Subject: driverless pallet stacker

We fit out packing halls and small warehouses. We need a driverless, laser-guided fork stacker that moves pallets between packing lines, floor and stands, so that our customers can run these routes without a driver. We would take about 300 a year. It sells in the middle of the market, so cost matters, but not above reliability.

It carries 1,500 kg, centred 600 mm from the load face, on 800 x 1,200 EUR pallets (EN 13698-1) entered from the short side. Their two openings lie 72.5 to 300 mm off the middle, are 100 mm high and are open to the floor. It picks up from the floor and sets down on stands 850 mm high, which are open underneath. A full lift may take 20 s. Goods stand up to 900 mm above the pallet and must not fall back onto the truck.

Doors and aisles allow 1,050 mm width, 1,950 mm length, 2,500 mm height and a turning radius of 1.6 m. The truck itself must weigh under 600 kg.

It travels at 1.5 m/s empty and 1.2 m/s laden, and brakes to rest within 0.6 m. People use the same aisles: it must detect them whichever way it travels, and have stop buttons at the controls and on both sides. ISO 3691-4 applies.

It runs 8 hours on a charge from our 48 V chargers. Halls are dry, at 5 to 40 °C, with level concrete that is uneven by up to 5 mm under the truck. We lay no wires and hang no reflectors, and goods stand up to 1.9 m high along the routes.

If a truck dies in an aisle, two people must be able to lower its load and tow it away.

## Design

### 1,500 kg on a truck under 600 kg

The load decides the layout. On a counterbalanced truck its centre hangs at least 700 mm ahead of the front axle. A 600 kg truck would then need its own centre 1,500 x 700 / 600 = 1,750 mm behind that axle, which 1,950 mm of length can't give. So legs must reach under the load. Outside the pallet, with wheel housings 130 mm wide and 25 mm of play each side, they make the truck 800 + 50 + 260 = 1,110 mm wide, which is over the limit. The legs therefore enter the pallet's openings, and the forks lie over them.

I measure y rearward from the seam between front cover and side walls. The drive wheel stands at 45, the load centre at 1,030 and the load rollers' pivots at 1,250. The payload puts 14.7 x 220 / 1,205 = 2.7 kN on the drive wheel and 12.0 kN on the rollers. I estimate the truck at 460 kg but calculate wheel loads with 530 kg. That gives about 5.1 kN on the drive wheel, laden.

### Leg and fork in one 100 mm opening

The heights add up from the floor: 16 mm clearance, a 65 mm leg, 2 mm of air and 5 mm of fork sheet. The fork top lies at 88 mm, 12 mm under the pallet's boards. Forks 180 mm wide, 190 mm off the middle, keep 20 mm or more from the blocks.

There is no height for a deeper leg, so it is a welded S355 box with 15 mm flanges and 10 mm webs. From the mast's rear face to the pivot is 930 mm: 6.0 kN x 930 / 61,600 mm³ = 91 MPa from the payload, and about 100 with the truck's own weight. The cross tube and mast ties end above the lower flange, so that no weld crosses it there in tension.

Each leg ends in a rocking pair of 74 mm polyurethane rollers. One roller takes about 3.3 kN of its 6.9.

Each fork is a folded S235 channel on two 20 mm S355 spines. At the heel the spines are 72 mm deep: 7.36 kN x 630 / 34,560 mm³ = 134 MPa. Spine and upright are cut in one piece round a 20 mm radius, which keeps the weld out of that corner. The stress in the radius itself is higher and needs a strain gauge test.

### Lifting 960 mm inside a 1,672 mm cabinet

A cylinder acting directly would need 960 mm of stroke and would come out through the roof. A 55 mm cylinder with 485 mm of stroke pushes two sheaves instead, and two leaf chains move the carriage twice as far. Load and carriage need 2 x 15.7 = 31.4 kN; 165 bar gives 39 kN. The pump's 3.9 l/min lifts at 55 mm/s. Each chain carries 7.8 kN of its 44.5 kN strength. A check valve holds the load, and a hose-burst valve sits in the cylinder's port.

The load hangs 685 mm behind the chains, which makes 10.1 kNm. Four mast rollers 600 mm apart in height take it, at about 9 kN each with the carriage's weight. With the load 50 mm off centre, one fork takes up to 63% of it, and its side's rollers see about 11 kN. A cabinet 127 mm lower would leave the rollers only 473 mm apart, and 11 x 600 / 473 = 14 kN is more than they hold. Their 12.4 kN rating holds only on S450J2 mast section, so the channels are of that steel; the parts list groups them with S355, as they are worked alike. The payload's nominal bending stress is 5.05 kNm / 42,600 mm³ = 118 MPa in each channel.

A backrest of four posts reaches 1,000 mm above the pallet's deck.

### One wheel drives and steers

Two driven wheels side by side would turn the truck about a point between them and drag the load rollers sideways. A swivelling roller needs its bearing above the wheel, and over a 74 mm wheel the leg has only 7 mm left. One wheel that steers 90° each way turns the truck about the rollers' line instead.

A 1.5 kW servo motor with a 24:1 gearbox gives 108 Nm, or 0.94 kN at the 230 mm wheel. Rolling takes about 2,030 kg x 9.81 x 0.02 = 0.40 kN. The peak is 2.8 kN; braking the laden truck at 1.5 m/s² takes 3.0 - 0.4 = 2.6 kN. Gearbox and wheel are each rated for 1,000 kg and carry about 520.

Turning the standing wheel takes roughly 0.8 x 5.1 kN x 75 / 4 = 77 Nm. The steering servo gives 45 Nm, and a 5:1 gear pair makes that about 200 Nm after losses. The drive hangs on a crossed roller bearing rated for 135 kN. A pin on the motor's adapter meets hardened stops near 100°.

The drive wheel is rigid and the two castors are sprung. With rigid castors, a hollow under the drive wheel would take its grip. The castors follow 16 mm either way, as an uneven floor and a raised load off centre can together ask for 13.6 mm, and 10 mm would fall short. To press over all that travel, their 50 N/mm springs give 16 x 50 = 800 N each at mid-stroke. With 600 N they would go slack after 12 mm, but would leave 0.4 kN more on the drive wheel.

### A laser that looks over the goods

A navigation laser in the skirt would see only pallets. It stands on an arch instead, with its window at about 2.2 m. At full lift the truck's own goods reach 948 + 144 + 900 = 1,992 mm, so it sees over those too. The arch stands on a seat under the roof. The mast ends 4 mm below the roof and bends without pushing it, and a tie rod steadies the seat sideways.

### Making 300 a year

Laser cutting, folding and welding suit this number and need no press tools. They make the chassis, carriage, roof and walls; the cabinet sheet is 2 mm DC01. Leg webs, mast channels and tubes are sawn from stock. Sheaves and axles are turned from C45, and the pins from 42CrMo4. The gears are hobbed and their teeth hardened. The front cover has curved corners in two directions, so it is vacuum formed from ABS over one tool; an injection mould would not pay. Wheels, gearbox, bearings, hydraulics, battery, sensors and most controls are bought.

### Power, leads and stopping

A 5.4 kWh battery gives 5.4 x 0.8 / 8 = 0.54 kW over the shift. The drives sit on a plate on the mast, and two fans blow through the side walls. Motor leads hang in a loop that gives for the steering. Fork leads run through an energy chain. The hydraulic hose is an S of 100 mm radius. All tyres insulate, so a conductive strap trails on the floor.

Two scanners and a rubber safety edge guard the front and its corners. A safety controller reads them with three stop buttons, wheel speed and lift pressure. It allows 1.5 m/s only when the pressure shows empty forks.

### Building it, and recovering it

The welded chassis gets its castors and roller pairs first. The finished drive unit is lowered onto two cheeks, and the cylinder, carriage and chains follow. Then come shelf, pump, battery, electrical plate, walls, roof, arch and front cover.

Two screws and four magnets hold the cover. Behind it are a knob that lowers the load, a lever that frees the brake, and two towing eyes. The drive wheel's screws are reached through a plugged hole in the skirt recess, and the wheel comes out below.

### Check against the brief

**Load:** for a load centred between the forks, the highest nominal stress calculated above is 134 MPa of the S355's 345, in the fork heels. Fatigue there and in the welds, and sideways stability with the load raised, must be worked out before release, so this isn't shown as met yet. It is also to be proof loaded. The mast rollers have the least margin: with the load 50 mm off centre, those of one side could see about 11 kN of their 12.4. That case is to be tested too.

**Pallet fit:** met; the forks lie 100 to 280 mm off the middle, in openings of 72.5 to 300, and are 88 mm high under 100.

**Stand of 850 mm:** met; the pallet's base rises to 948 mm, and droop under load is to be measured.

**Lift time:** met, 960 / 55 = 17.5 s of the 20 allowed.

**Goods of 900 mm:** the 1,000 mm backrest covers their height, but only 494 mm of the pallet's 800 mm width. Met for wrapped goods; missed for loose cartons at the outer edges, which could fall past it (step 1).

**Size:** met, at 922 mm wide over the small flags on the walls (894 over the bumper), 1,743 long and 2,236 high, within 1,050, 1,950 and 2,500. **Turning radius:** met, 1.43 m of 1.6, from the middle of the rollers' line to the bumper's corner.

**Mass:** 460 to 530 kg is an estimate, to be weighed.

**Speed:** met; 125 rpm on this wheel is 1.5 m/s, and the controller holds 1.2 m/s laden.

**Braking:** 0.5 m in a controlled stop by calculation, without reaction time. The 0.11 m left of the 0.6 is gone in 0.07 s at 1.5 m/s, so that time must be worked out with the scanners of step 3. Laden, it needs a grip of 2.6 / 5.1 = 0.5 at the drive wheel: to be tested. On a loss of power the spring brake alone pulls 1.8 kN and needs 0.8 m, or 0.7 m with the rolling resistance: missed (step 2).

**Detecting people:** cabinet first, two scanners look ahead, but no safety rating is specified for them yet: to be tested after step 3. Missed forks first: no scanner looks that way, and the truck relies on 0.3 m/s and an eye in each fork tip. This is the design's main weakness (also step 3), and **ISO 3691-4** stays open until it is assessed.

**Stop buttons:** met, one on the console and one on each side.

**8 hours:** to be tested on a real route. **48 V charging:** to be tested; the buyer has yet to tell us whether the chargers suit a lithium iron phosphate battery and give the pilot signal that switches on its charge port.

**Uneven floor:** in a turn, a castor wheel can trail outward to 298 mm off the middle. There, 5 mm of height and 5 x 298 / 380 = 3.9 mm of roll take 8.9 of the castors' 16 mm. A raised load 50 mm off centre leans the truck by an estimated 0.9°, about 4.7 mm more at that wheel. That makes 13.6 mm, which the castors can follow by calculation: to be tested.

**5 to 40 °C:** to be tested.

**Navigation over 1.9 m goods:** the line of sight is met, from 2.2 m; guidance without reflectors is to be tested.

**Recovery:** met with the drive wheel straight ahead, and a hex key for the cover. The lowered pallet stands on the floor, so two people pull only the truck: 530 x 9.81 x 0.02 = 0.10 kN, plus the drag of gearbox and motor, which is to be measured. A wheel left turned must first be pushed straight by hand against the unpowered steering gear: to be tested.

**Cost:** not costed; the parts list must be priced for 300 a year. **Reliability:** open; the lives of gears, bearings and welds are still to be calculated.

### To do next

The model below has none of these changes yet. All three hold up its release.

1. Widen the backrest to 800 mm with one more post each side, and work out how hands stay clear of its gap to the walls.
2. Fit a spring brake that pulls 2,030 x 1.2² / (2 x 0.6) = 2,440 N, and work out whether it pitches the empty truck.
3. Choose safety-rated scanners (performance level d), and add one that sees past forks and load. Its place is to be worked out.

design.py (build123d, millimetres) builds the pieces and their assembly, and ends with product, the parts list, where each made piece names the folder of its shop programs. Its other words: bodies: what moves as one, the first standing still; joins: how the copies of a body hold; joints: a tree, each at 0 in the pose drawn; stops: copies that meet at the end of a range; couples: gears, screws, belts and cables; rolls: how it runs on the floor; springs: their two ends; cables: drawn only; order: each copy with the way it comes from, and how far; show: about six seconds of the product at work; along: threaded on before the wire is fixed; carries: the load of its use; yearly: how many are made in a year; spec: the ratings, loads, sizes and flows of such a product; drives: what moves each axis; tools: tool points with their payload; unit: two parts of one bought reducer or screw. Part 1 of 6:

FILE: design.py
"""Driverless fork-over-leg stacker, 1500 kg. Console toward -y, forks toward +y, y = 0 at the seam of the front cover."""

import functools
import math

from build123d import *


# Cabinet
HALF, BACK, ROOF = 410, 380, 1672
NOSE, BOW_R, CORNER_R, CORNER_FLAT = -126, 2100, 40, 8
SHEET, SHEET_R = 2, 2
ROOF_UNDER = ROOF - SHEET
WALL_LIP, WALL_FRONT_LIP = 30, 40  # the rear lips stay 100 from carriage and backrest and 50 from the load
WALL_LIP_Z = (252, 1498)  # as long as the brake takes
WALL_SCREW_X, WALL_SCREW_Y, ROOF_SCREW_Y = 391, (40, 125, 210, 295), (30, 110, 210, 350)
VENT_Y, VENT_Z, GRILLE, FAN, FAN_H, FAN_PITCH = 215, 1350, 120, 92, 25, 82.5
SIDE_STOP_Z, CHARGE_Y, CHARGE_Z, CHARGE_PITCH, CHARGE_CUT = 1246, 200, 1145, 68, (44, 52)
PANEL_HOLE = 22.3  # IEC 60947-5-1, 22 mm devices
GROMMET_HOLE, EDGE_HOLE, HOSE_HOLE, HOSE_PASS, TIE_HOLE = 16, 24, 32, 40, 5
CLINCH = {4: (5.4, 7.9, 2), 5: (6.4, 8.7, 2), 6: (8.7, 11, 4)}  # self-clinching nuts: hole, body and height
CLINCH_HOLE, STANDOFF_D = {d: sizes[0] for d, sizes in CLINCH.items()}, 4.2

# Emergency stop buttons
STOP_D = 22  # threaded body in the hole
STOP_COLLAR = 29.5  # collar diameter
STOP_COLLAR_H = 11  # collar height
STOP_HEAD = 40  # mushroom head diameter
STOP_HEAD_H = 19  # head height
STOP_RISE = 39  # head's top above the panel, without a key
STOP_TRAVEL = 5  # travel to the latch
STOP_KEY_D = 0  # lock barrel in the head, 0 for twist release
LEGEND_D, LEGEND_T = 60, 1  # round plate under the collar
STOP_PANEL = 2  # panel thickness that it is drawn for
STOP_MAX_PANEL = 5  # thickest panel
STOP_NUT = 29  # fixing ring diameter
STOP_NUT_H = 6  # fixing ring height
STOP_DEEP = 47  # depth behind the panel's front, without solder tabs
STOP_BLOCK_W = 10  # width of one contact block
STOP_BLOCK_L = 38  # length of the contact blocks
STOP_BLOCKS = 2  # contact blocks side by side
STOP_SCREW = 5.5  # head of a terminal screw, turned from behind (0: solder tabs)
STOP_TERM_W = 0  # solder tab's width (0: screw terminals)
STOP_TERM_T = 0  # solder tab's thickness
STOP_TERM_L = 0  # solder tab's length

# Front cover and console
COVER_T, COVER_Z, COVER_EDGE_R = 3.5, 251, 10
COVER_DRAFT = 3  # on the side returns
CREASE_Z, LEAN = 1367, 17
BROW_Y = NOSE + (ROOF - CREASE_Z) * math.tan(math.radians(LEAN))
GRIP_X, GRIP_Z, GRIP_W, GRIP_H, GRIP_R = 300, 928, 34, 116, 9
CUP, CUP_DEEP, CUP_T, CUP_FLANGE, CUP_DRAFT = (134, 74), 25, 2, 14, 5  # wider than its slot, so that fingers hook behind the cover
CONSOLE_HALF, CONSOLE_DROP, CONSOLE_R, CONSOLE_CORNER, CONSOLE_BEND, CONSOLE_GAP = 361, 267, 660, 70, 6, 3
SCREEN_AT, SCREEN, SCREEN_CUT, SCREEN_DEEP, VESA = (0, -102), (256, 170), (241, 153), 40, 75
START_AT, RESET_AT, KEY_AT, STOP_AT = (200, -56), (200, -114), (200, -172), (256, -116)
MODE_AT, SOCKET_AT = (-200, -50), (-200, -110)
PORT_AT, PORT_CUT, PORT_PITCH = (0, -222), (54, 18), 72
RIB_X = 320
CATCH_X, CATCH_Z, MAGNET_RISE, MAGNET_H = 386, (420, 1200), 28, 7
TAB_Y, TAB_W, TAB_REACH = -11, 16, 20
COVER_HALF = HALF - 3  # at the corners; the draft widens it to the seam

# Skirt and bumper
BASE_Z, BASE_T, BASE_GROW = 70, 12, 12
BASE_TOP = BASE_Z + BASE_T
DECK_Z, DECK_T = 183, 8
DECK_TOP = DECK_Z + DECK_T
SKIRT_TOP, SKIRT_T, SKIRT_GROW = 250, 4, 2
RECESS, RECESS_T = ((219, -116), (366, -45), (384, 318), (411, 345)), 3
RAIL_T, RAIL_END, BUMPER_Z, BUMPER_H, BUMPER_DEEP = 3, 340, 30, 34, 22
RAIL_SCREW_X, RAIL_SCREW_Y = (-270, 0, 270), (85, 300)
SCANNER_X, SCANNER_Y, SCANNER, SCANNER_PITCH, SCANNER_BACK = 398, -72, 60, 40, 22
JACK_AT, JACK_PAD, JACK_Z = (185, -102), 40, BUMPER_Z - 4  # pads for a toe jack reach below the bumper
WHEEL_KEY_HOLE = 22  # under the deck's rim, in line with the drive wheel's top screw

# Arch and head
ARCH_Y, ARCH_DEEP, ARCH_HALF, ARCH_W = 125, 70, 243, 55
ARCH_KNEE, ARCH_TOP, ARCH_LEAN, ARCH_R = 1805, 2012, 20, 25
FOOT_T, FOOT, FOOT_PITCH, ARCH_WAY = 6, (72, 130), (40, 102), 36
SEAT_T, SEAT_DEEP, FOOT_DOWEL = 6, 124, 6
FOOT_X, FOOT_Y = ARCH_HALF - ARCH_W / 2, ARCH_Y + ARCH_DEEP / 2
HEAD, HEAD_H, HEAD_T, HEAD_R = (156, 190), 164, 1.5, 12
HEAD_SCREW_Y, HEAD_SCREW_Z = (-20, 70), 33
SLOT_W, SLOT_H, SLOT_Z, SLOT_PITCH = 8, 44, 96, 31
HEAD_TOP = ARCH_TOP + HEAD_H + SHEET
LIDAR_Y, LIDAR_D, LIDAR_H, LIDAR_PCD = -25, 88, 54, 66
CAP_W, CAP_Y, CAP_H, CAP_LEG = 116, (-70, 80), 58, 76
SPEAKER_Y, SPEAKER_PITCH, LAMP_WAY_Y = -74, 92, -46
LAMP_T, LAMP_HALF, LAMP_SCREW_Y, LAMP_SCREW_Z = 3, 30, 52, (1959, 1978)
LAMP_SHELF_Z, LAMP_FOOT_Y, CAMERA_Y, CAMERA_PITCH = 1908, -8, -36, 28
LAMP_Y, LAMP_Z, LAMP_TILT = -98, 1966, 22
BEACON_Y, BEACON_PCD = 120, 70
AERIAL_X, AERIAL_Y = 283, 170
PENDANT_X, PENDANT_Y = -120, 130
FLAG_Y, FINIAL_D = 185, 8

# Legs and mast
LEG_X, LEG_W, LEG_H, LEG_Z = 190, 100, 65, 16  # legs and forks enter an EUR pallet (EN 13698-1), which is open from 72.5 to 300 off its middle
LEG_TOP = LEG_Z + LEG_H
LEG_FLANGE, LEG_WEB, LEG_LAND = 15, 10, 7  # a welded box: its webs stand in by the land for their fillets
LEG_WAIST, WEB_H = LEG_W / 2 - LEG_LAND, LEG_H - 2 * LEG_FLANGE
CROSS_W, CROSS_H, CROSS_WALL, FILLET = 100, 80, 10, 6  # the cross tube's torsion holds the truck in roll
CROSS_Z = LEG_Z + LEG_FLANGE + FILLET  # cross tube and mast ties end here, so that no weld crosses a leg's tension flange
CROSS_TOP = CROSS_Z + CROSS_H
MAST_X, MAST_Y, MAST_W, MAST_FLANGE, MAST_WALL = 313, 225, 95, 40, 12  # the channels run down beside the legs, and so do the lower rollers
MAST_MID, MAST_WEB, MAST_BACK = MAST_Y + MAST_W / 2, MAST_X - MAST_WALL / 2, MAST_Y + MAST_W
HEAD_PLATE_T, MAST_SCREW_PITCH, ROOF_GAP = 8, 35, 4  # the mast bends under load without touching the roof
MAST_TOP = ROOF_UNDER - ROOF_GAP - HEAD_PLATE_T
STAY_X, STAY_Y, STAY_EYE_H, STAY_LUG_T = (-222, 148), 256, 17, ROOF_UNDER - MAST_TOP  # a tie rod holds the arch seat sideways on the mast, which stays free to bend
FRAME_T, BULKHEAD_T, TIE_TOP = 10, 6, 150
FRAME_X, BULKHEAD_Y, DOUBLER_X = MAST_X + FRAME_T, MAST_Y - BULKHEAD_T, LEG_X - LEG_W / 2
MAST_GUARD_Z, MAST_GUARD_SCREW_Z, MAST_GUARD_GAP = (DECK_TOP + 6, ROOF_UNDER - 6), (260, 760, 1120, 1597), 4
SHELF_Z, SHELF_T, SHELF_FRONT, SHELF_SCREWS = 700, 3, -80, ((250, 665), (295, 600))
SHELF_WAY, SHELF_SLOT, EDGE_WAY = (-100, 191), (220, 36), (348, 260)
BOGIE_Y, BOGIE_PITCH, BOGIE_STOP, BOGIE_TILT = 1250, 110, 28, 7  # a 10 mm step tilts the bogie by 5 degrees
LEG_END = BOGIE_Y - 105
ROLLER_D, ROLLER_W, AXLE_D, TANDEM_T, CHEEK_T = 74, 80, 20, 12, 10  # at full tilt a roller stays 2 under the lowered fork
TANDEM_GAP, AXLE_SEAT, AXLE_PLAY, SUNK_HEAD, LEAD_IN = ROLLER_W + 2.2, 6, 0.03, {6: 13.5, 8: 18}, 0.8
AXLE_L = TANDEM_GAP + 2 * AXLE_SEAT
PIVOT_D, PIVOT_L, PIVOT_FLANGE, PIVOT_FLANGE_T = 23, 11.5, 30, 1.5  # flanged bush, ISO 3547
CHEEK_GAP, CHEEK_REACH = 110, 180
CASTOR_X, CASTOR_Y, CASTOR_D, CASTOR_W, CASTOR_TRAIL, CASTOR_PITCH = 258, 100, 125, 50, 40, (80, 60)
CASTOR_POT, CASTOR_TRAVEL = 56, 16  # each way from mid-stroke: they steady the truck, and leave its weight and the load's share to the drive wheel
CASTOR_PLATE, SHIM_T, SHIMS = (104, 84), 1, 3  # shims set them to mid-stroke on the welded chassis, and come out as the drive tyre wears
CASTOR_Z = DECK_Z - SHIMS * SHIM_T
STRAP_W, STRAP_T, STRAP_EYE = 25, 3, 14  # the earthing strap drains the static charge that the tyres hold back
STRAP_Y, STRAP_Z, STRAP_R, STRAP_TRAIL = MAST_Y + CROSS_W, 58, 25, 45  # it hangs on the cross tube and trails between the legs

# Forks; heights are those of the lowered carriage
LIFT, STROKE = 400, 960
HEEL, FORK_L, FORK_W, FORK_H, FORK_T, FORK_TOP = 400, 1180, 180, 60, 5, 88
FORK_NOSE, NOSE_TAPER, FORK_HOLE, FORK_HOLE_AT = 180, 12, 12, (810, 34)
BUFFER_D, BUFFER_H = 14, 6  # the piston meets its gland as the carriage touches these, so the head plate never takes the ram's force
CARRIAGE_Y, CARRIAGE_TOP, CARRIAGE_PLATE_TOP = HEEL - FRAME_T, MAST_TOP - STROKE - BUFFER_H, 500
POST_W, POST_DEEP, POST_WALL, POST_PITCH, POSTS = 20, 30, 2, 158, 4  # load backrest, with openings under the 150 of ISO 3691-1
POST_Z, POST_SCREW_Z, POST_KEY_HOLE, POST_RAIL_T = (FORK_TOP + 4, 1127), (160, 460), 11, 5  # it ends 1000 above the pallet's deck
POST_X, LOAD_FACE = [(k - (POSTS - 1) / 2) * POST_PITCH for k in range(POSTS)], HEEL + POST_DEEP
SPINE_T, SPINE_Y, SPINE_END, HEEL_R, HEEL_L, SHANK_Z, WELD_GAP = 20, 329, 1040, 20, 70, 200, 0.2
SPINE_X = FORK_W / 2 - 2 * FORK_T
GUIDE_X, GUIDE_FRONT, GUIDE_Z, GUIDE_D, GUIDE_STUB = LEG_X + SPINE_X, 236, (54, 654), 70.4, 35  # 9 kN on each roller at the rated load, and 11 on one side's with the load 50 off centre
RELIEF_D, RELIEF_AT = 40, (MAST_BACK - 15, TIE_TOP - 4)  # the slot for the mast's tie ends in this, as the fork's moment runs round it
ANCHOR_T, LEAD_NOTCH = 20, 16
PALLET_EYE, PALLET_EYE_Y = (0, 116), LOAD_FACE - 6  # faces the 145 x 122 of solid wood at the pallet's centre block, on the floor and picked up
TIP_EYE_Y, TIP_EYE_Z = 1530, 66
LEAD_Z, LEAD_CLIP_W, LEAD_CLIP_L, TIE_GAP = 75, 4, 25, 1  # a steel tie passes between clip and spine
LEAD_X = (SPINE_X - SPINE_T - TIE_GAP - LEAD_CLIP_W / 2, 75)  # the tip sensor's lead runs close by the spine to clear the leg, then outside the leg's cheek
LEAD_CLIPS = [(x, y) for x, run in zip(LEAD_X, ((560, 795, SPINE_END - 10), (1110, 1340))) for y in run]  # the third holds it off the spine's end
WIRE_X, WIRE_Y, WIRE_Z, WIRE_STUD_Z, WIRE_PITCH = 213, 255, 1480, 170, 36  # draw-wire encoder
TRACK_D, TRACK_R, TRACK_Y, TRACK_LOOP_Z, TRACK_END_Z, TRACK_PITCH = 16, 50, 250, 184, (680, 410), 44  # energy chain; its fixed and its moving end
TRACK_OUT = TRACK_Y - MAST_Y
TRACK_X = SPINE_T + TRACK_OUT + TRACK_R - GUIDE_X

# Lift drive
RAM_BORE = 55  # bore
RAM_ROD = 30  # rod diameter
RAM_CLOSED = 720  # from pin to pin, closed
RAM_SHOWS = 42  # rod between gland and eye, closed
RAM_TUBE = 65  # tube's outside diameter
RAM_PIN = 25  # pin diameter
RAM_EYE = 50  # eye's or fork's outside diameter
RAM_EYE_W = 30  # width of the eye or fork, along the pin
RAM_SLOT = 0  # gap in the fork (0 = an eye)
RAM_NECK = 29.0  # from a pin to the shoulder behind it
RAM_BASE = 22  # thickness of the base
RAM_PISTON = 40  # length of the piston
RAM_GLAND = 73.0  # length of the gland that guides the rod
RAM_PORT = 16.7  # port thread's outside diameter
RAM_Y, RAM_Z, RAM_STROKE, LUG_T, OIL_WAY = 295, 160, 485, 12, 6
RAM_SPARE = RAM_STROKE - STROKE / 2  # lets the chains ease when the forks are down
RAM_FRONT = RAM_CLOSED - RAM_NECK - RAM_SHOWS
PORTS, PORT_X = (RAM_NECK + RAM_BASE + 4, RAM_FRONT - RAM_GLAND), RAM_TUBE / 2 + 10
SHEAVE_Z = RAM_Z + RAM_CLOSED + RAM_SPARE + LIFT / 2
SHEAVE_R, CHAIN_X, CHAIN_D = 50, 32, 12
SHEAVE_W, BUSH_D, BUSH_L, END_PLAY = 30, 28, 25, 0.5
CHAIN_GUARD_T, CHAIN_GUARD_W, CHAIN_GUARD_GAP = 3, 56, 2
SADDLE_Z, KEEPER_T, KEEPER_SCREW = 600, 8, (55, -17)
KEEPER_R, KEEPER_SHOULDER = 38, (24, 29)  # the carriage's anchor bar passes behind these
SADDLE_HALF, SADDLE_RIB = 78, 2 * (RAM_Y - SHEAVE_R - MAST_Y)
SWITCH_X, SWITCH_Z = SPINE_T / 2 - GUIDE_X, (230, 1639)
PACK_AT, PACK_PITCH = (220, 135), (150, 100)
HOSE_X, HOSE_Y, HOSE_D, HOSE_R, HOSE_SLANT, HOSE_KNEE, ELBOW = 105, 187, 13.4, 100, 50, 601, 25  # DN6 to EN 853: an S between two elbows, straight for 67 or more at each end
HOSE_Z = HOSE_KNEE - (MAST_Y - BULKHEAD_T / 2 - HOSE_Y) / math.tan(math.radians(HOSE_SLANT))

# Drive unit
STEER_Y, WHEEL_D, WHEEL_W, WHEEL_PCD = 45, 230, 75, 80
GEARBOX_TOP, GEARBOX_PCD, GEARBOX_BOLTS, GEARBOX_PILOT, LAY_X = 285, 196, (60, 120, 180, 240, 300), 80, 70
FIRST_STAGE, SECOND_STAGE = 4, 6
MODULE, GEAR_TEETH, PINION_TEETH, GEAR_W, BACKLASH = 2.5, 100, 20, 20, 0.15
GEAR_CENTRES, STEER_ANGLE = MODULE * (GEAR_TEETH + PINION_TEETH) / 2, 45
PINION_W, PINION_L, PINION_HUB, PINION_BORE, PINION_SCREW = 24, 49, 40, 20, 38
SLEW_BORE, SLEW_OD, SLEW_H, SLEW_PITCH, SLEW_INNER, SLEW_OUTER, SLEW_SINK = 115, 240, 28, 178, 139, 217, 8.6
SLEW_LAND, SLEW_BOSS, SPIGOT, SLEW_SEAT, SEAT_PLAY = 166, 3, 5, 2, 0.04
SLEW_Z = GEARBOX_TOP + GEAR_W + SLEW_BOSS
PLATE_T, PLATE_R, PLATE_HOLE = 15, 145, 192
PLATE_Z = SLEW_Z + SLEW_H - SLEW_SEAT
PLATE_TOP = PLATE_Z + PLATE_T
ADAPTER_H, ADAPTER_BORE, STOP_PIN_Z, STOP_PIN_DEEP, DOWEL_D, DOWEL_GRIP = 35, 60, 24, 25, 12, 0.03
DOWEL_HOLE = DOWEL_D - DOWEL_GRIP
COUNTERBORE, GEAR_SINK, ADAPTER_SINK, MOTOR_THREAD = 15, 9, 12, 20
STOP_R, STOP_SWING, HOME_ANGLE, HOME_R, HOME_FOOT, HOME_PITCH, HOME_RISE = 128, 105, 225, 122, 162, 22, 30
MOTOR_Z = SLEW_Z + SLEW_H + ADAPTER_H
MOTOR_L, MOTOR_PILOT, MOTOR_PCD, MOTOR_SHAFT, KEY = 200, 110, 145, 19, 6  # 130 servo frame, DIN 6885 key
BRAKE_D, BRAKE_H, BRAKE_PCD, ENCODER_PCD = 103, 42.8, 90, 66
GEARHEAD_PILOT, GEARHEAD_PCD = 80, 100
GUARD_R, GUARD_H, GUARD_LIP, GUARD_SIDES = 139, 57, 26, (0, 90, 135, 180, 225, 270, 315)  # the pan round the gears, and the way each side faces
GUARD_LIPS = (GUARD_SIDES[0], GUARD_SIDES[3])
MOUNT_X, MOUNT_T, MOUNT_PITCH, MOUNT_L, MOUNT_DOWEL, MOUNT_DOWEL_DEEP = 185, 20, 140, 180, 8, 16  # the plate is screwed down on two cheeks
STOP_DOWEL_DEEP, STOP_DOWEL_BORE, PLATE_CLEAR = 12, 11.3, 5
TOW_AT, TOW_HOLE, TOW_R = (-108, 296), 26, 30  # an eye on each cheek, above the skirt and behind the front cover

# Electrics
PANEL_HALF, PANEL_Z, PANEL_SCREW_Z, LEAD_WAY_Z = 345, (SHELF_Z + 2, MAST_TOP - 2), MAST_GUARD_SCREW_Z[1:], 750
PANEL_Y = MAST_Y - SHEET
RUNS, TRUNK_X = (974, 1180, 1364), 328  # the loom is tied to the plate under each row of units, and up both edges
BATTERY_AT, BATTERY, BATTERY_PITCH = (-90, 50), (440, 200, 270), (330, 222)
UNITS = {  # middle on the electrical plate, and the size of the case
    "Traction drive": ((-175, 1075), (190, 130, 60)),
    "Steering drive": ((-205, 1272), (130, 90, 45)),
    "Converter": ((-15, 1075), (90, 130, 45)),
    "Computer": ((-140, 1455), (200, 90, 55)),
    "Radio": ((30, 1450), (110, 80, 35)),
    "Precharge relay": ((140, 1435), (76, 50, 35)),
    "Safety controller": ((192, 1272), (172, 90, 60)),
}
FUSES_AT, CONTACTORS_AT, SMALL_PITCH = ((65, 1075), (192, 1075)), ((128, 1075), (252, 1075)), 84
BOARD_AT, BOARD, BOARD_R, BOARD_T, BOARD_PITCH, STANDOFF_H = (-12, 1272), (220, 110), 3, 2, (210, 100), 10
HEADERS = (  # lower and upper row, with series and ways; two plugs are alike only where a swap does no harm
    {"left fan": ("PH", 2), "24 V in": ("VH", 2), "safety": ("VH", 3), "pallet eye": ("PH", 7), "right fan": ("PH", 2)},
    {"lidar": ("XH", 2), "pendant": ("XH", 8), "radio": ("XH", 2), "lift up": ("PH", 6), "computer": ("VH", 4), "speaker": ("PH", 5),
     "screen": ("XH", 2), "draw wire": ("XH", 8), "beacon": ("PH", 3), "start": ("PH", 8), "spotlight": ("PH", 4)},
)
HEADER_PITCH, HEADER_ROW, SOCKET_PITCH, SOCKET_EDGE, SOCKET_OUT, SOCKET_H = 18, 47, 12, 26, 23, 8
SAFE_OUTPUTS, OUTPUT_ROW = ("main coil", "pump coil", "precharge", "brake", "valve"), -30  # coded sockets on the safety controller's face
PLUG_D, PLUG_OUT = 10, 18  # keyed M8 plug in its socket, IEC 61076-2-104

PITCH = {3: 0.5, 4: 0.7, 5: 0.8, 6: 1, 8: 1.25, 10: 1.5, 12: 1.75}
CLEAR = {3: 3.4, 4: 4.5, 5: 5.5, 6: 6.6, 8: 9, 10: 11, 12: 13.5}
SIDES = (-1, 1)
UP, DOWN, LEFT, RIGHT, FRONT, REAR = (0, 0, 1), (0, 0, -1), (-1, 0, 0), (1, 0, 0), (0, -1, 0), (0, 1, 0)
ON, UNDER = (Align.CENTER, Align.CENTER, Align.MIN), (Align.CENTER, Align.CENTER, Align.MAX)


# ---------------------------------------------------------------- Shared sketches and places


def polar(r, angle):
    return r * math.cos(math.radians(angle)), r * math.sin(math.radians(angle))


def circle_of(pcd, count, start=0):
    return [polar(pcd / 2, start + 360 * k / count) for k in range(count)]


def corners(pitch, middle=(0, 0)):
    return [(middle[0] + a * pitch[0] / 2, middle[1] + b * pitch[1] / 2) for a in SIDES for b in SIDES]


def pair(x, y):
    return [(-x, y), (x, y)]


def seat(x, y, z, way=UP):
    """A place whose z axis points the given way."""
    return Location(Plane((x, y, z), z_dir=way))


def across(x, y=0, z=0, side=1):
    """Stands a plate along the truck: its x runs to the forks (side 1) or the console (side -1), its y up."""
    return Location(Plane((x, y, z), x_dir=(0, side, 0), z_dir=(side, 0, 0)))


def facing(x, y, z):
    """Stands a plate across the truck: its y runs up, its z to the console."""
    return Location(Plane((x, y, z), x_dir=RIGHT, z_dir=FRONT))


def patch(x0, x1, y0, y1, r=0):
    """A rectangle between given edges."""
    with BuildSketch() as sketch:
        with Locations(((x0 + x1) / 2, (y0 + y1) / 2)):
            RectangleRounded(abs(x1 - x0), abs(y1 - y0), r) if r else Rectangle(abs(x1 - x0), abs(y1 - y0))
    return sketch.sketch


def outline(points, r=0):
    with BuildSketch() as sketch:
        with BuildLine():
            FilletPolyline(*points, radius=r, close=True) if r else Polyline(*points, close=True)
        make_face()
    return sketch.sketch


def holes(d, places):
    with Locations(*places):
        Circle(d / 2, mode=Mode.SUBTRACT)


def blind_thread(d, depth):
    Hole(d / 2, depth)
    Hole(round(d - PITCH[d], 1) / 2, depth + 3 * PITCH[d])


def lead_ins(piece, d, size=LEAD_IN):
    """Chamfers the mouths of a piece's bores of this diameter."""
    chamfer(piece.edges().filter_by(GeomType.CIRCLE).filter_by(lambda e: abs(e.radius - d / 2) < 0.005), size)


def bent(points, t, r):
    """Section of a sheet that lies to the left of points, bent at the inside radius r."""
    path = [Vector(p) for p in points]
    ways = [(b - a).normalized() for a, b in zip(path, path[1:])]
    lefts = [Vector(-w.Y, w.X) for w in ways]
    other = [p + (a + b) * t / (1 + a.dot(b)) for p, a, b in zip(path, lefts[:1] + lefts, lefts + lefts[-1:])]
    with BuildSketch() as sketch:
        add(outline(path + other[::-1]))
        for k, (a, b) in enumerate(zip(ways, ways[1:]), 1):
            outside, inside = (path[k], other[k]) if a.cross(b).Z > 0 else (other[k], path[k])
            fillet(sketch.vertices().sort_by_distance(inside)[0], r)
            fillet(sketch.vertices().sort_by_distance(outside)[0], r + t)
    return sketch.sketch


def lathe(points):
    """The section (radius, height) of a turned piece, ready to revolve about z."""
    return Plane.XZ * outline(points)


def plan(grow, back, half=HALF, draft=0):
    """The cabinet seen from above, grown all round: the bow, a short flat, the corners and the sides."""
    reach = BOW_R - CORNER_R
    sweep = math.degrees(math.asin((half - CORNER_R) / math.hypot(reach, CORNER_FLAT)) - math.atan2(CORNER_FLAT, reach))
    with BuildSketch() as sketch:
        with BuildLine():
            bow = CenterArc((0, NOSE + BOW_R), BOW_R + grow, -90 - sweep, 2 * sweep)
            flat = Line(bow @ 1, bow @ 1 + (bow % 1) * CORNER_FLAT)
            corner = JernArc(flat @ 1, flat % 1, CORNER_R + grow, 90 - sweep - draft)
            end = corner @ 1 + (corner % 1) * ((back - (corner @ 1).Y) / (corner % 1).Y)
            side = Line(corner @ 1, end)
            mirror([flat, corner, side], Plane.YZ)
            Line(end, (-end.X, back))
        make_face()
    return sketch.sketch


def teeth(count):
    """Outline of an involute gear of 20 degrees, with a tooth on +x."""
    pitch_r, alpha = MODULE * count / 2, math.radians(20)
    base, root, tip = pitch_r * math.cos(alpha), pitch_r - 1.25 * MODULE, pitch_r + MODULE

    def half(r):
        a = math.acos(base / max(r, base))
        return math.degrees((math.pi * MODULE / 2 - BACKLASH) / (2 * pitch_r) + math.tan(alpha) - alpha - math.tan(a) + a)

    waist = max(base, root + 0.3 * MODULE)
    with BuildSketch() as sketch:
        with BuildLine() as tooth:
            for side in SIDES:
                Line(polar(root, side * half(root)), polar(waist, side * half(waist)))
                ThreePointArc(*[polar(r, side * half(r)) for r in (waist, (waist + tip) / 2, tip)])
            RadiusArc(polar(tip, -half(tip)), polar(tip, half(tip)), -tip)
            RadiusArc(polar(root, half(root)), polar(root, 360 / count - half(root)), -root)
        make_face([edge.rotate(Axis.Z, 360 * k / count) for k in range(count) for edge in tooth.edges()])
    return sketch.sketch


def on_bow(x, grow, z):
    """A place on the bowed front, pointing outward."""
    r = BOW_R + grow
    return Location(Plane((x, NOSE + BOW_R - math.sqrt(r * r - x * x), z), x_dir=UP, z_dir=(x, -math.sqrt(r * r - x * x), 0)))


def rail_seats(grow, z):
    return [on_bow(x * (BOW_R + grow) / BOW_R, grow, z) for x in RAIL_SCREW_X] + [seat(s * (HALF + grow), y, z, (s, 0, 0)) for s in SIDES for y in RAIL_SCREW_Y]


def scanner_at(side):
    return Pos(side * SCANNER_X, SCANNER_Y, 0) * Rot(0, 0, side * 45)


def in_plan(place, points):
    return [tuple((place * Pos(*p)).position)[:2] for p in points]


def header_at(name):
    side, row = next((s, row) for s, row in zip(SIDES, HEADERS) if name in row)
    return (list(row).index(name) - (len(row) - 1) / 2) * HEADER_PITCH, side * HEADER_ROW


def unit_pitch(name):
    w, h, _ = UNITS[name][1]
    return w - 24, h + 16


def cover_wall(y):
    """The inner face of the cover's side return, less the glue line."""
    return max(v.X for v in plan(-COVER_T, y, COVER_HALF, COVER_DRAFT).vertices()) - 0.05


TABS = [Pos(s * cover_wall(TAB_Y), TAB_Y) * Rot(0, 0, 90 - s * (90 + COVER_DRAFT)) for s in SIDES]
COVER_SCREWS = [p for tab in TABS for p in in_plan(tab, [(-TAB_REACH, 0)])]
WIRE_SCREWS = [(WIRE_X, WIRE_Z + s * WIRE_PITCH / 2) for s in SIDES]
SHELF_NUTS = corners(PACK_PITCH, PACK_AT) + corners(BATTERY_PITCH, BATTERY_AT)
CONSOLE = Plane((0, BROW_Y, ROOF), x_dir=RIGHT, z_dir=(0, -math.cos(math.radians(LEAN)), math.sin(math.radians(LEAN))))
SCANNER_SCREWS = pair(SCANNER_PITCH / 2, SCANNER_BACK)
PINION_AT = polar(GEAR_CENTRES, STEER_ANGLE)
MOUNT_SCREWS, MOUNT_DOWELS = corners((2 * MOUNT_X, MOUNT_PITCH)), pair(MOUNT_X, 0)
STOP_DOWELS = [polar(STOP_R, HOME_ANGLE + s * STOP_SWING) for s in SIDES]
HOME_SCREWS = in_plan(Rot(0, 0, HOME_ANGLE), [(HOME_FOOT, s * HOME_PITCH / 2) for s in SIDES])
GEARHEAD_SCREWS = in_plan(Pos(*PINION_AT), circle_of(GEARHEAD_PCD, 4, STEER_ANGLE + 45))
GUARD_SCREWS = [polar(GUARD_R + GUARD_LIP - 10, angle) for angle in GUARD_LIPS]
GEAR_SCREWS, ADAPTER_SCREWS = circle_of(SLEW_INNER, 6, 45), circle_of(SLEW_INNER, 6, 15)
GEARBOX_SCREWS = [polar(GEARBOX_PCD / 2, a) for a in GEARBOX_BOLTS]
CASTOR_SCREWS = [p for at in pair(CASTOR_X, CASTOR_Y) for p in corners(CASTOR_PITCH, at)]
FOOT_SCREWS = [p for at in pair(FOOT_X, FOOT_Y) for p in corners(FOOT_PITCH, at)]
FOOT_DOWELS = pair(FOOT_X, FOOT_Y - FOOT_PITCH[1] / 2)
MAST_SCREWS = [p for k in (-1, 0, 1) for p in pair(MAST_WEB, MAST_MID + k * MAST_SCREW_PITCH)]
WALL_SCREWS = [p for y in WALL_SCREW_Y for p in pair(WALL_SCREW_X, y)]
ROOF_SCREWS = [p for y in ROOF_SCREW_Y for p in pair(WALL_SCREW_X, y)]
PANEL_SCREWS = [p for z in PANEL_SCREW_Z for p in pair(MAST_WEB, z)]
POST_SCREWS = [(x, z) for x in POST_X for z in POST_SCREW_Z]
RECESS_MID, RECESS_RUN = (BASE_TOP + DECK_Z) / 2, Vector(RECESS[2]) - Vector(RECESS[1])
WHEEL_KEY = seat(RECESS[1][0] + RECESS_RUN.X * (STEER_Y - RECESS[1][1]) / RECESS_RUN.Y, STEER_Y, RECESS_MID - (WHEEL_D + WHEEL_PCD) / 2, RECESS_RUN.cross(Vector(UP)))
UNIT_SCREWS = [p for name, (at, _) in UNITS.items() for p in corners(unit_pitch(name), at)] + [(x, z + s * SMALL_PITCH / 2) for x, z in FUSES_AT + CONTACTORS_AT for s in SIDES]
BEACON_SCREWS = in_plan(Pos(0, BEACON_Y), circle_of(BEACON_PCD, 3, 90))
LIDAR_SCREWS = in_plan(Pos(0, LIDAR_Y), circle_of(LIDAR_PCD, 3, 90))
BOARD_HOLES = [*corners(BOARD_PITCH), (0, 0), *pair(BOARD_PITCH[0] / 3, 0)]
BOARD_SCREWS = in_plan(Pos(*BOARD_AT), BOARD_HOLES)
DEVICES = (START_AT, RESET_AT, KEY_AT, STOP_AT, MODE_AT)
TRACK_SCREWS = [(0, s * TRACK_PITCH / 2) for s in SIDES]
TIE_HOLES = [(x, z + s * 14) for z in RUNS for x in range(-250, 251, 100) for s in SIDES] + [p for z in range(1000, 1400, 90) for s in SIDES for p in pair(TRUNK_X + s * 8, z)]


# ---------------------------------------------------------------- Chassis: one weldment


def make_base_plate():
    with BuildPart() as plate:
        with BuildSketch():
            add(plan(BASE_GROW, BACK))
            holes(304, [(0, STEER_Y)])  # wells for the drive wheel and the castors
            holes(218, pair(CASTOR_X, CASTOR_Y))
            add(patch(-CASTOR_X, CASTOR_X, STEER_Y, CASTOR_Y), mode=Mode.SUBTRACT)  # the wells run into each other
            holes(EDGE_HOLE, [EDGE_WAY])
            add(patch(-FRAME_X, FRAME_X, CASTOR_Y, BACK), mode=Mode.SUBTRACT)
            add(patch(WALL_LIP - HALF, HALF - WALL_LIP, MAST_BACK, BACK), mode=Mode.SUBTRACT)
        extrude(amount=BASE_T)
        with Locations(*rail_seats(BASE_GROW, BASE_T / 2)):
            blind_thread(6, 12)
    return plate.part


def make_deck():
    with BuildPart() as deck:
        with BuildSketch():
            add(plan(SKIRT_GROW, BACK))
            add(patch(-FRAME_X, FRAME_X, BULKHEAD_Y, BACK), mode=Mode.SUBTRACT)
            add(patch(WALL_LIP - HALF, HALF - WALL_LIP, MAST_BACK, BACK), mode=Mode.SUBTRACT)
            holes(288, [(0, STEER_Y)])
            holes(CASTOR_POT + 2, pair(CASTOR_X, CASTOR_Y))
            holes(8, CASTOR_SCREWS)
            holes(6, WALL_SCREWS)
            for side in SIDES:
                holes(CLEAR[4], in_plan(scanner_at(side), SCANNER_SCREWS))
                holes(14, in_plan(scanner_at(side), [(0, SCANNER_BACK)]))
            holes(EDGE_HOLE, [EDGE_WAY])  # lead of the safety edge
        extrude(amount=DECK_T)
    return deck.part


def make_skirt():
    with BuildPart() as skirt:
        with BuildSketch():
            add(plan(SKIRT_GROW + SKIRT_T, BACK))
            add(plan(SKIRT_GROW, BACK + 1), mode=Mode.SUBTRACT)
        extrude(amount=SKIRT_TOP - BASE_TOP)
        with BuildSketch():  # the scanners look out through these
            jamb = [tuple((on_bow(RECESS[0][0], SKIRT_GROW, 0) * Pos(0, 0, out)).position)[:2] for out in (-20, 20)]
            add(outline([*jamb, (HALF + 20, jamb[1][1]), (HALF + 20, RECESS[-1][1]), (jamb[0][0], RECESS[-1][1])]))
            mirror(about=Plane.YZ)
        extrude(amount=DECK_Z - BASE_TOP, mode=Mode.SUBTRACT)
    return skirt.part


def make_recess_wall():
    with BuildPart() as wall:
        extrude(bent(RECESS, RECESS_T, 4), amount=(DECK_Z - BASE_TOP) / 2, both=True)
        with Locations(WHEEL_KEY):  # turned over as the left wall, it passes a straight key to the wheel screws
            Hole(WHEEL_KEY_HOLE / 2, 2 * RECESS_T)
    return wall.part


def make_jack_pad():
    with BuildPart() as pad:
        Box(JACK_PAD, JACK_PAD, BASE_Z - JACK_Z, align=ON)
    return pad.part


def make_bulkhead():
    with BuildPart() as plate:
        with BuildSketch() as flat:
            add(patch(-FRAME_X, FRAME_X, LEG_Z, SHELF_Z - SHELF_T))
            chamfer(flat.vertices().group_by(Axis.Y)[-1], 10)
            holes(HOSE_PASS, [(HOSE_X, HOSE_Z)])
            holes(6, [(TRACK_X + TRACK_R + s * TRACK_PITCH / 2, TRACK_END_Z[0]) for s in SIDES])
            holes(12, [(SWITCH_X, SWITCH_Z[0])])
        extrude(amount=BULKHEAD_T)
    return plate.part


def make_bulkhead_doubler():  # at the bulkhead's foot, where the mast's front flange pulls on the leg's root
    with BuildPart() as doubler:
        Box(FRAME_X - DOUBLER_X, BASE_Z - LEG_Z, FRAME_T, align=ON)
    return doubler.part


def leg_plan():
    """A leg's flange, which widens to the bogie's cheeks beyond the fork's spines."""
    flare = BOGIE_Y - CHEEK_REACH - FILLET
    side = [(LEG_W / 2, MAST_Y), (LEG_W / 2, flare - 10), (CHEEK_GAP / 2, flare), (CHEEK_GAP / 2, LEG_END)]
    return outline(side + [(-x, y) for x, y in side[::-1]])


def make_leg():  # the top flange, notched for the cross tube
    with BuildPart() as flange:
        with BuildSketch():
            add(leg_plan())
            add(patch(-LEG_W / 2, -LEG_WAIST, MAST_Y, MAST_Y + CROSS_W + WELD_GAP), mode=Mode.SUBTRACT)
        extrude(amount=LEG_FLANGE / 2, both=True)
    return flange.part


def make_leg_sole():  # the tension flange
    with BuildPart() as flange:
        extrude(leg_plan(), amount=LEG_FLANGE, dir=UP)
    return flange.part


def make_leg_web():
    with BuildPart() as web:
        Box(LEG_WEB, WEB_H, LEG_END - MAST_Y, align=ON)
    return web.part


def make_cross_tube():
    with BuildPart() as tube:
        with BuildSketch():
            RectangleRounded(CROSS_W, CROSS_H, CROSS_WALL)
            Rectangle(CROSS_W - 2 * CROSS_WALL, CROSS_H - 2 * CROSS_WALL, mode=Mode.SUBTRACT)
        extrude(amount=LEG_X - LEG_WAIST, both=True)
        with Locations(seat(CROSS_W / 2, STRAP_Z - CROSS_Z - CROSS_H / 2, 0, RIGHT)):
            Hole(6 / 2, CROSS_WALL)
    return tube.part


def make_cross_cap():  # closes the cross tube above the leg, in line with its inner web
    with BuildPart() as cap:
        extrude(patch(MAST_Y, MAST_BACK - MAST_WALL, LEG_TOP, CROSS_TOP + FILLET), amount=LEG_WEB / 2, both=True)
    return cap.part


def make_mast_channel():
    with BuildPart() as channel:
        with BuildSketch():
            add(patch(-MAST_W / 2, MAST_W / 2, 0, MAST_FLANGE))
            add(patch(MAST_WALL - MAST_W / 2, MAST_W / 2 - MAST_WALL, MAST_WALL, MAST_FLANGE), mode=Mode.SUBTRACT)
        extrude(amount=MAST_TOP - LEG_Z)
        with Locations(*[(k * MAST_SCREW_PITCH, MAST_WALL / 2, MAST_TOP - LEG_Z) for k in (-1, 0, 1)]):
            blind_thread(6, 15)
        with Locations(*[seat(s * MAST_W / 2, MAST_WALL / 2, z - LEG_Z, (s, 0, 0)) for s in SIDES for z in MAST_GUARD_SCREW_Z]):
            blind_thread(6, 12)  # in both flanges, so that it serves left and right
    return channel.part


def make_mast_gusset():
    with BuildPart() as plate:
        with BuildSketch():
            add(patch(0, MAST_W, LEG_Z, SHELF_Z - 10))
            add(patch(25, MAST_W - 25, DECK_TOP + 60, SHELF_Z - 140, 20), mode=Mode.SUBTRACT)
            holes(8, [(y - MAST_Y, z) for y, z in SHELF_SCREWS])
        extrude(amount=FRAME_T)
    return plate.part


def make_mast_tie():  # carries the channel's rear flange on to the leg, as the bulkhead does the front one
    side, toe, under = LEG_W / 2, MAST_X - MAST_FLANGE - LEG_X, LEG_TOP - LEG_FLANGE
    with BuildPart() as tie:
        extrude(outline([(LEG_WAIST, CROSS_Z), (toe, CROSS_Z), (toe, TIE_TOP), (side - 20, TIE_TOP), (-LEG_WAIST, CROSS_TOP + FILLET), (-LEG_WAIST, LEG_TOP),
                         (side, LEG_TOP), (side, under), (LEG_WAIST, under - FILLET)]), amount=MAST_WALL / 2, both=True)
    return tie.part


def make_drive_cheek():
    front, back = -MOUNT_L / 2, BULKHEAD_Y - STEER_Y
    with BuildPart() as cheek:
        with BuildSketch():
            add(outline([(front, DECK_TOP), (back, DECK_TOP), (back, PLATE_Z), (front, PLATE_Z)]))
            add(patch(front + 30, back - 30, DECK_TOP + 25, PLATE_Z - 42, 30), mode=Mode.SUBTRACT)
            with Locations(TOW_AT):
                Circle(TOW_R)
            holes(TOW_HOLE, [TOW_AT])
        extrude(amount=MOUNT_T / 2, both=True)
        with Locations(*[seat(s * MOUNT_PITCH / 2, PLATE_Z, 0, REAR) for s in SIDES]):
            blind_thread(10, 24)
        with Locations(seat(0, PLATE_Z, 0, REAR)):
            CounterSinkHole((MOUNT_DOWEL - DOWEL_GRIP) / 2, MOUNT_DOWEL / 2 + 0.5, MOUNT_DOWEL_DEEP, 90)
    return cheek.part


def make_leg_cheek():
    low, high = LEG_Z - 1 - ROLLER_D / 2, LEG_TOP - FILLET - ROLLER_D / 2
    with BuildPart() as cheek:
        with BuildSketch():
            add(outline([(-CHEEK_REACH, low), (70, low), (100, 0), (100, high - 14), (70, high), (-CHEEK_REACH, high)], 6))
            holes(AXLE_D, [(0, 0)])
            holes(8, [(BOGIE_STOP, 0)])
        extrude(amount=CHEEK_T)
        lead_ins(cheek, AXLE_D)
    return cheek.part


def make_cylinder_lug():
    with BuildPart() as lug:
        with BuildSketch():
            Circle(26)
            add(outline([(-45, CROSS_TOP - RAM_Z), (45, CROSS_TOP - RAM_Z), (24, 10), (-24, 10)]))
            holes(RAM_PIN, [(0, 0)])
        extrude(amount=LUG_T)
        lead_ins(lug, RAM_PIN)
    return lug.part


def make_saddle():  # steadies the cylinder and holds the chains' fixed ends
    with BuildPart() as saddle:
        with BuildSketch():
            add(patch(-SADDLE_HALF, SADDLE_HALF, MAST_Y - RAM_Y, 0))
            holes(RAM_TUBE + 0.6, [(0, 0)])
            holes(CLEAR[12], pair(CHAIN_X, -SHEAVE_R))
            holes(8, pair(*KEEPER_SCREW))
        extrude(amount=ANCHOR_T)
    return saddle.part


def make_saddle_rib():  # in line with the chains, it takes their pull down to the cylinder's foot
    with BuildPart() as rib:
        Box(BULKHEAD_T, SADDLE_RIB, SADDLE_Z - CROSS_TOP, align=ON)
    return rib.part


def make_cylinder_keeper():
    with BuildPart() as keeper:
        with BuildSketch():
            Circle(KEEPER_R)
            add(outline([(-70, -32), (70, -32), (70, 0), *pair(*KEEPER_SHOULDER)[::-1], (-70, 0)]))
            holes(RAM_TUBE + 0.6, [(0, 0)])
            add(patch(-RAM_TUBE / 2 - 0.3, RAM_TUBE / 2 + 0.3, -RAM_TUBE, 0), mode=Mode.SUBTRACT)
            holes(CLEAR[8], pair(*KEEPER_SCREW))
        extrude(amount=KEEPER_T)
    return keeper.part


def make_head_plate():  # ties the mast, and holds the fixed end of the roof stay
    with BuildPart() as plate:
        with BuildSketch():
            add(patch(-FRAME_X, FRAME_X, MAST_Y, MAST_BACK, 6))
            add(patch(-200, 200, MAST_Y - 22, STAY_Y + 24, 15), mode=Mode.SUBTRACT)
            holes(8, [(STAY_X[0], STAY_Y)])
        extrude(amount=HEAD_PLATE_T)
        with Locations(*[(x, y, HEAD_PLATE_T) for x, y in MAST_SCREWS]):
            CounterSinkHole(CLEAR[6] / 2, SUNK_HEAD[6] / 2, counter_sink_angle=90)
    return plate.part


def make_mast_guard():  # closes the cabinet between mast and side wall
    with BuildPart() as guard:
        with BuildSketch():
            add(patch(MAST_WEB - 11, HALF - SHEET - MAST_GUARD_GAP, *MAST_GUARD_Z, 4))
            holes(CLEAR[6], [(MAST_WEB, z) for z in MAST_GUARD_SCREW_Z])
        extrude(amount=SHEET / 2, both=True)
    return guard.part


def make_bumper_rail():
    with BuildPart() as rail:
        with BuildSketch():
            add(plan(BASE_GROW + RAIL_T, RAIL_END))
            add(plan(BASE_GROW, RAIL_END + 1), mode=Mode.SUBTRACT)
        extrude(amount=BASE_TOP - BUMPER_Z)
        with Locations(*rail_seats(BASE_GROW, BASE_Z + BASE_T / 2 - BUMPER_Z)):
            Hole(CLEAR[6] / 2, 2 * RAIL_T)
    return rail.part


def make_castor_shim():  # slides in round the spring pot and the slackened screws
    with BuildPart() as shim:
        with BuildSketch():
            RectangleRounded(*CASTOR_PLATE, 4)
            for d, places in ((CASTOR_POT + 2, [(0, 0)]), (CLEAR[8], pair(CASTOR_PITCH[0] / 2, -CASTOR_PITCH[1] / 2))):
                with Locations(*[(x, y + CASTOR_PLATE[1] / 2) for x, y in places]):
                    SlotCenterToCenter(CASTOR_PLATE[1], d, rotation=90, mode=Mode.SUBTRACT)
        extrude(amount=SHIM_T)
    return shim.part

# ---------------------------------------------------------------- Bogies and pins


def make_tandem_plate():
    with BuildPart() as plate:
        with BuildSketch():
            SlotCenterToCenter(BOGIE_PITCH, 42)
            holes(PIVOT_D, [(0, 0)])
            holes(round(8 + 2 * BOGIE_STOP * math.sin(math.radians(BOGIE_TILT)), 1), [(BOGIE_STOP, 0)])  # a screw's tip limits the tilt
        extrude(amount=TANDEM_T)
        lead_ins(plate, PIVOT_D)
        with Locations(*[seat(x, y, 0, DOWN) for x, y in pair(BOGIE_PITCH / 2, 0)]):  # the axles' seats
            CounterSinkHole(AXLE_D / 2, AXLE_D / 2 + 0.5, AXLE_SEAT, 90)
        with Locations(*[(s * BOGIE_PITCH / 2, 0, TANDEM_T) for s in SIDES]):
            CounterSinkHole(CLEAR[8] / 2, SUNK_HEAD[8] / 2, counter_sink_angle=90)
    return plate.part


def make_roller_axle():  # slides through its bearings and bears in the tandem plates' seats; the screws only draw it home
    with BuildPart() as axle:
        Cylinder((AXLE_D - AXLE_PLAY) / 2, AXLE_L)
        chamfer(axle.edges().filter_by(GeomType.CIRCLE), 1)
        with Locations(seat(0, 0, AXLE_L / 2), seat(0, 0, -AXLE_L / 2, DOWN)):
            blind_thread(8, 17)
    return axle.part


CLIPS = {20: (19, 4, 2.6), 25: (23.9, 4.4, 3)}  # DIN 471: groove, lug and back
CLIP_T, CLIP_SLOT, CLIP_END, PIN_PLAY = 1.2, 1.3, 4, 0.05
BOGIE_GRIP = CHEEK_GAP + 2 * CHEEK_T + 2 * END_PLAY
RAM_GRIP = RAM_EYE_W + 2 * LUG_T + 4 * END_PLAY
SHEAVE_GRIP = RAM_EYE_W + 2 * (SHEAVE_W + CHAIN_GUARD_T) + 6 * END_PLAY


def clipped_pin(d, grip):
    with BuildPart() as pin:
        Cylinder((d - PIN_PLAY) / 2, grip + 2 * (CLIP_SLOT + CLIP_END))
        chamfer(pin.edges().filter_by(GeomType.CIRCLE), 1)
        with BuildSketch(*[Plane.XY.offset(s * (grip + CLIP_SLOT) / 2) for s in SIDES]):
            Circle(d / 2)
            Circle(CLIPS[d][0] / 2, mode=Mode.SUBTRACT)
        extrude(amount=CLIP_SLOT / 2, both=True, mode=Mode.SUBTRACT)
    return pin.part


def make_bogie_pin():
    return clipped_pin(AXLE_D, BOGIE_GRIP)


def make_cylinder_pin():
    return clipped_pin(RAM_PIN, RAM_GRIP)


def make_sheave_shaft():
    return clipped_pin(RAM_PIN, SHEAVE_GRIP)


SHEAVE_RIM, SHEAVE_BOSS, SHEAVE_HUB, SHEAVE_FLANGE = SHEAVE_R + CHAIN_D / 2, 40, 3, 3  # a tread of 21 for the 19.6 pins of LH0844 chain, with flanges as high as its plates
SHEAVE_BORE, BUSH_SEAT = RAM_PIN + 1, SHEAVE_W - 2


def make_chain_sheave():
    with BuildPart() as sheave:
        Cylinder(SHEAVE_BOSS / 2, SHEAVE_W, align=ON)
        with Locations((0, 0, SHEAVE_HUB)):
            Cylinder(SHEAVE_RIM, SHEAVE_W - SHEAVE_HUB, align=ON)
        revolve(Plane.XZ * patch(SHEAVE_R - CHAIN_D / 2, SHEAVE_RIM, SHEAVE_HUB + SHEAVE_FLANGE, SHEAVE_W - SHEAVE_FLANGE), Axis.Z, mode=Mode.SUBTRACT)
        with Locations((0, 0, SHEAVE_W)):
            CounterSinkHole(SHEAVE_BORE / 2, SHEAVE_BORE / 2 + 0.3, counter_sink_angle=90)
        with Locations(seat(0, 0, 0, DOWN)):
            CounterSinkHole(BUSH_D / 2, BUSH_D / 2 + 0.5, BUSH_SEAT, 90)
    return sheave.part


def make_chain_guard():  # hangs on the sheave shaft: one lip keeps a slack chain on its sheave, the other straddles the rod
    out, reach = RAM_EYE_W / 2 + SHEAVE_W + 2 * END_PLAY + CHAIN_GUARD_T, SHEAVE_RIM + CHAIN_GUARD_GAP + CHAIN_GUARD_T
    with BuildPart() as guard:
        extrude(Plane.XZ * bent([(2, -reach), (out, -reach), (out, reach), (RAM_EYE_W / 2, reach)], CHAIN_GUARD_T, CHAIN_GUARD_T), amount=CHAIN_GUARD_W / 2, both=True)
        Cylinder(RAM_ROD / 2 + 0.5, reach, align=UNDER, mode=Mode.SUBTRACT)
        with Locations(seat(0, 0, 0, RIGHT)):
            Hole((RAM_PIN + 0.3) / 2)
    return guard.part


# ---------------------------------------------------------------- Fork carriage: one weldment


def make_fork():
    half, tongue = FORK_W / 2, SPINE_X - SPINE_T - WELD_GAP
    with BuildPart() as fork:
        extrude(Plane.XZ * bent([(half, -FORK_H), (half, 0), (-half, 0), (-half, -FORK_H)], FORK_T, FORK_T), amount=FORK_L - FORK_NOSE, dir=REAR)
        with BuildSketch():  # the heels of the two spines stand flush in these
            for side in SIDES:
                add(patch(side * tongue, side * half, 0, HEEL_L + WELD_GAP))
        extrude(amount=-FORK_H, mode=Mode.SUBTRACT)
        with Locations(seat(0, FORK_HOLE_AT[0], -FORK_HOLE_AT[1], RIGHT)):
            Hole(FORK_HOLE / 2)
    return fork.part


def make_fork_nose():
    root, long = FORK_W / 2 - 2 * FORK_T, 135
    tip = root - long * math.tan(math.radians(NOSE_TAPER))
    with BuildPart() as nose:
        with BuildSketch():
            with BuildLine():
                Polyline((tip, long), (root, 0), (-root, 0), (-tip, long))
                ThreePointArc((-tip, long), (0, FORK_NOSE), (tip, long))
            make_face()
        extrude(amount=-FORK_T)
        with BuildPart(mode=Mode.PRIVATE) as cheek:  # a flange that tapers to the tip
            edge = Plane((root, 0, 0), x_dir=(*polar(1, NOSE_TAPER), 0), z_dir=(*polar(1, NOSE_TAPER - 90), 0))
            extrude(edge * bent([(2 * FORK_T, -FORK_H), (2 * FORK_T, 0), (-1, 0)], FORK_T, FORK_T), amount=long, dir=-edge.z_dir)
            side = Plane(edge.origin, x_dir=-edge.z_dir, z_dir=edge.x_dir)
            extrude(side * outline([(20, -FORK_H), (long, -FORK_H), (long, -32)]), amount=3 * FORK_T, dir=edge.x_dir, mode=Mode.SUBTRACT)
        add(cheek.part)
        mirror(cheek.part, Plane.YZ)
    return nose.part


def spine_side(*upright):
    """A fork's spine and the shank that it turns up into, round a radius. The points given close it at the back, from the top down."""
    under, flush = FORK_TOP - FORK_T, HEEL + HEEL_L
    with BuildSketch() as sketch:
        add(outline([(flush, LEG_Z), (SPINE_END, under - 18), (SPINE_END, under), (flush, under), (flush, FORK_TOP), (HEEL, FORK_TOP), (HEEL, SHANK_Z), (CARRIAGE_Y, SHANK_Z), *upright]))
        fillet(sketch.vertices().sort_by_distance((HEEL, FORK_TOP))[0], HEEL_R)
    return sketch.sketch


def make_fork_spine():  # the inner one
    top, notch = CARRIAGE_PLATE_TOP - ANCHOR_T, CARRIAGE_Y - LEAD_NOTCH
    with BuildPart() as spine:
        extrude(spine_side((CARRIAGE_Y, top - LEAD_NOTCH), (notch, top - LEAD_NOTCH), (notch, top), (notch - 24, top), (SPINE_Y, SHANK_Z), (SPINE_Y, LEG_Z + 20), (SPINE_Y + 20, LEG_Z)), amount=SPINE_T, dir=UP)
    return spine.part


def make_carriage_plate():
    with BuildPart() as plate:
        with BuildSketch():
            add(patch(-GUIDE_X, GUIDE_X, LEG_TOP, CARRIAGE_PLATE_TOP))
            for x in (LEG_X - SPINE_X, GUIDE_X - SPINE_T):  # the four shanks come through
                for side in SIDES:
                    add(patch(side * (x - WELD_GAP), side * (x + SPINE_T + WELD_GAP), LEG_TOP, SHANK_Z + WELD_GAP), mode=Mode.SUBTRACT)
            add(patch(-85, 85, 190, 440, 30), mode=Mode.SUBTRACT)
            for side in SIDES:
                add(patch(side * 150, side * 220, SHANK_Z + 40, 440, 30), mode=Mode.SUBTRACT)
            holes(6, POST_SCREWS)
            holes(12, [PALLET_EYE])
        extrude(amount=FRAME_T)
    return plate.part
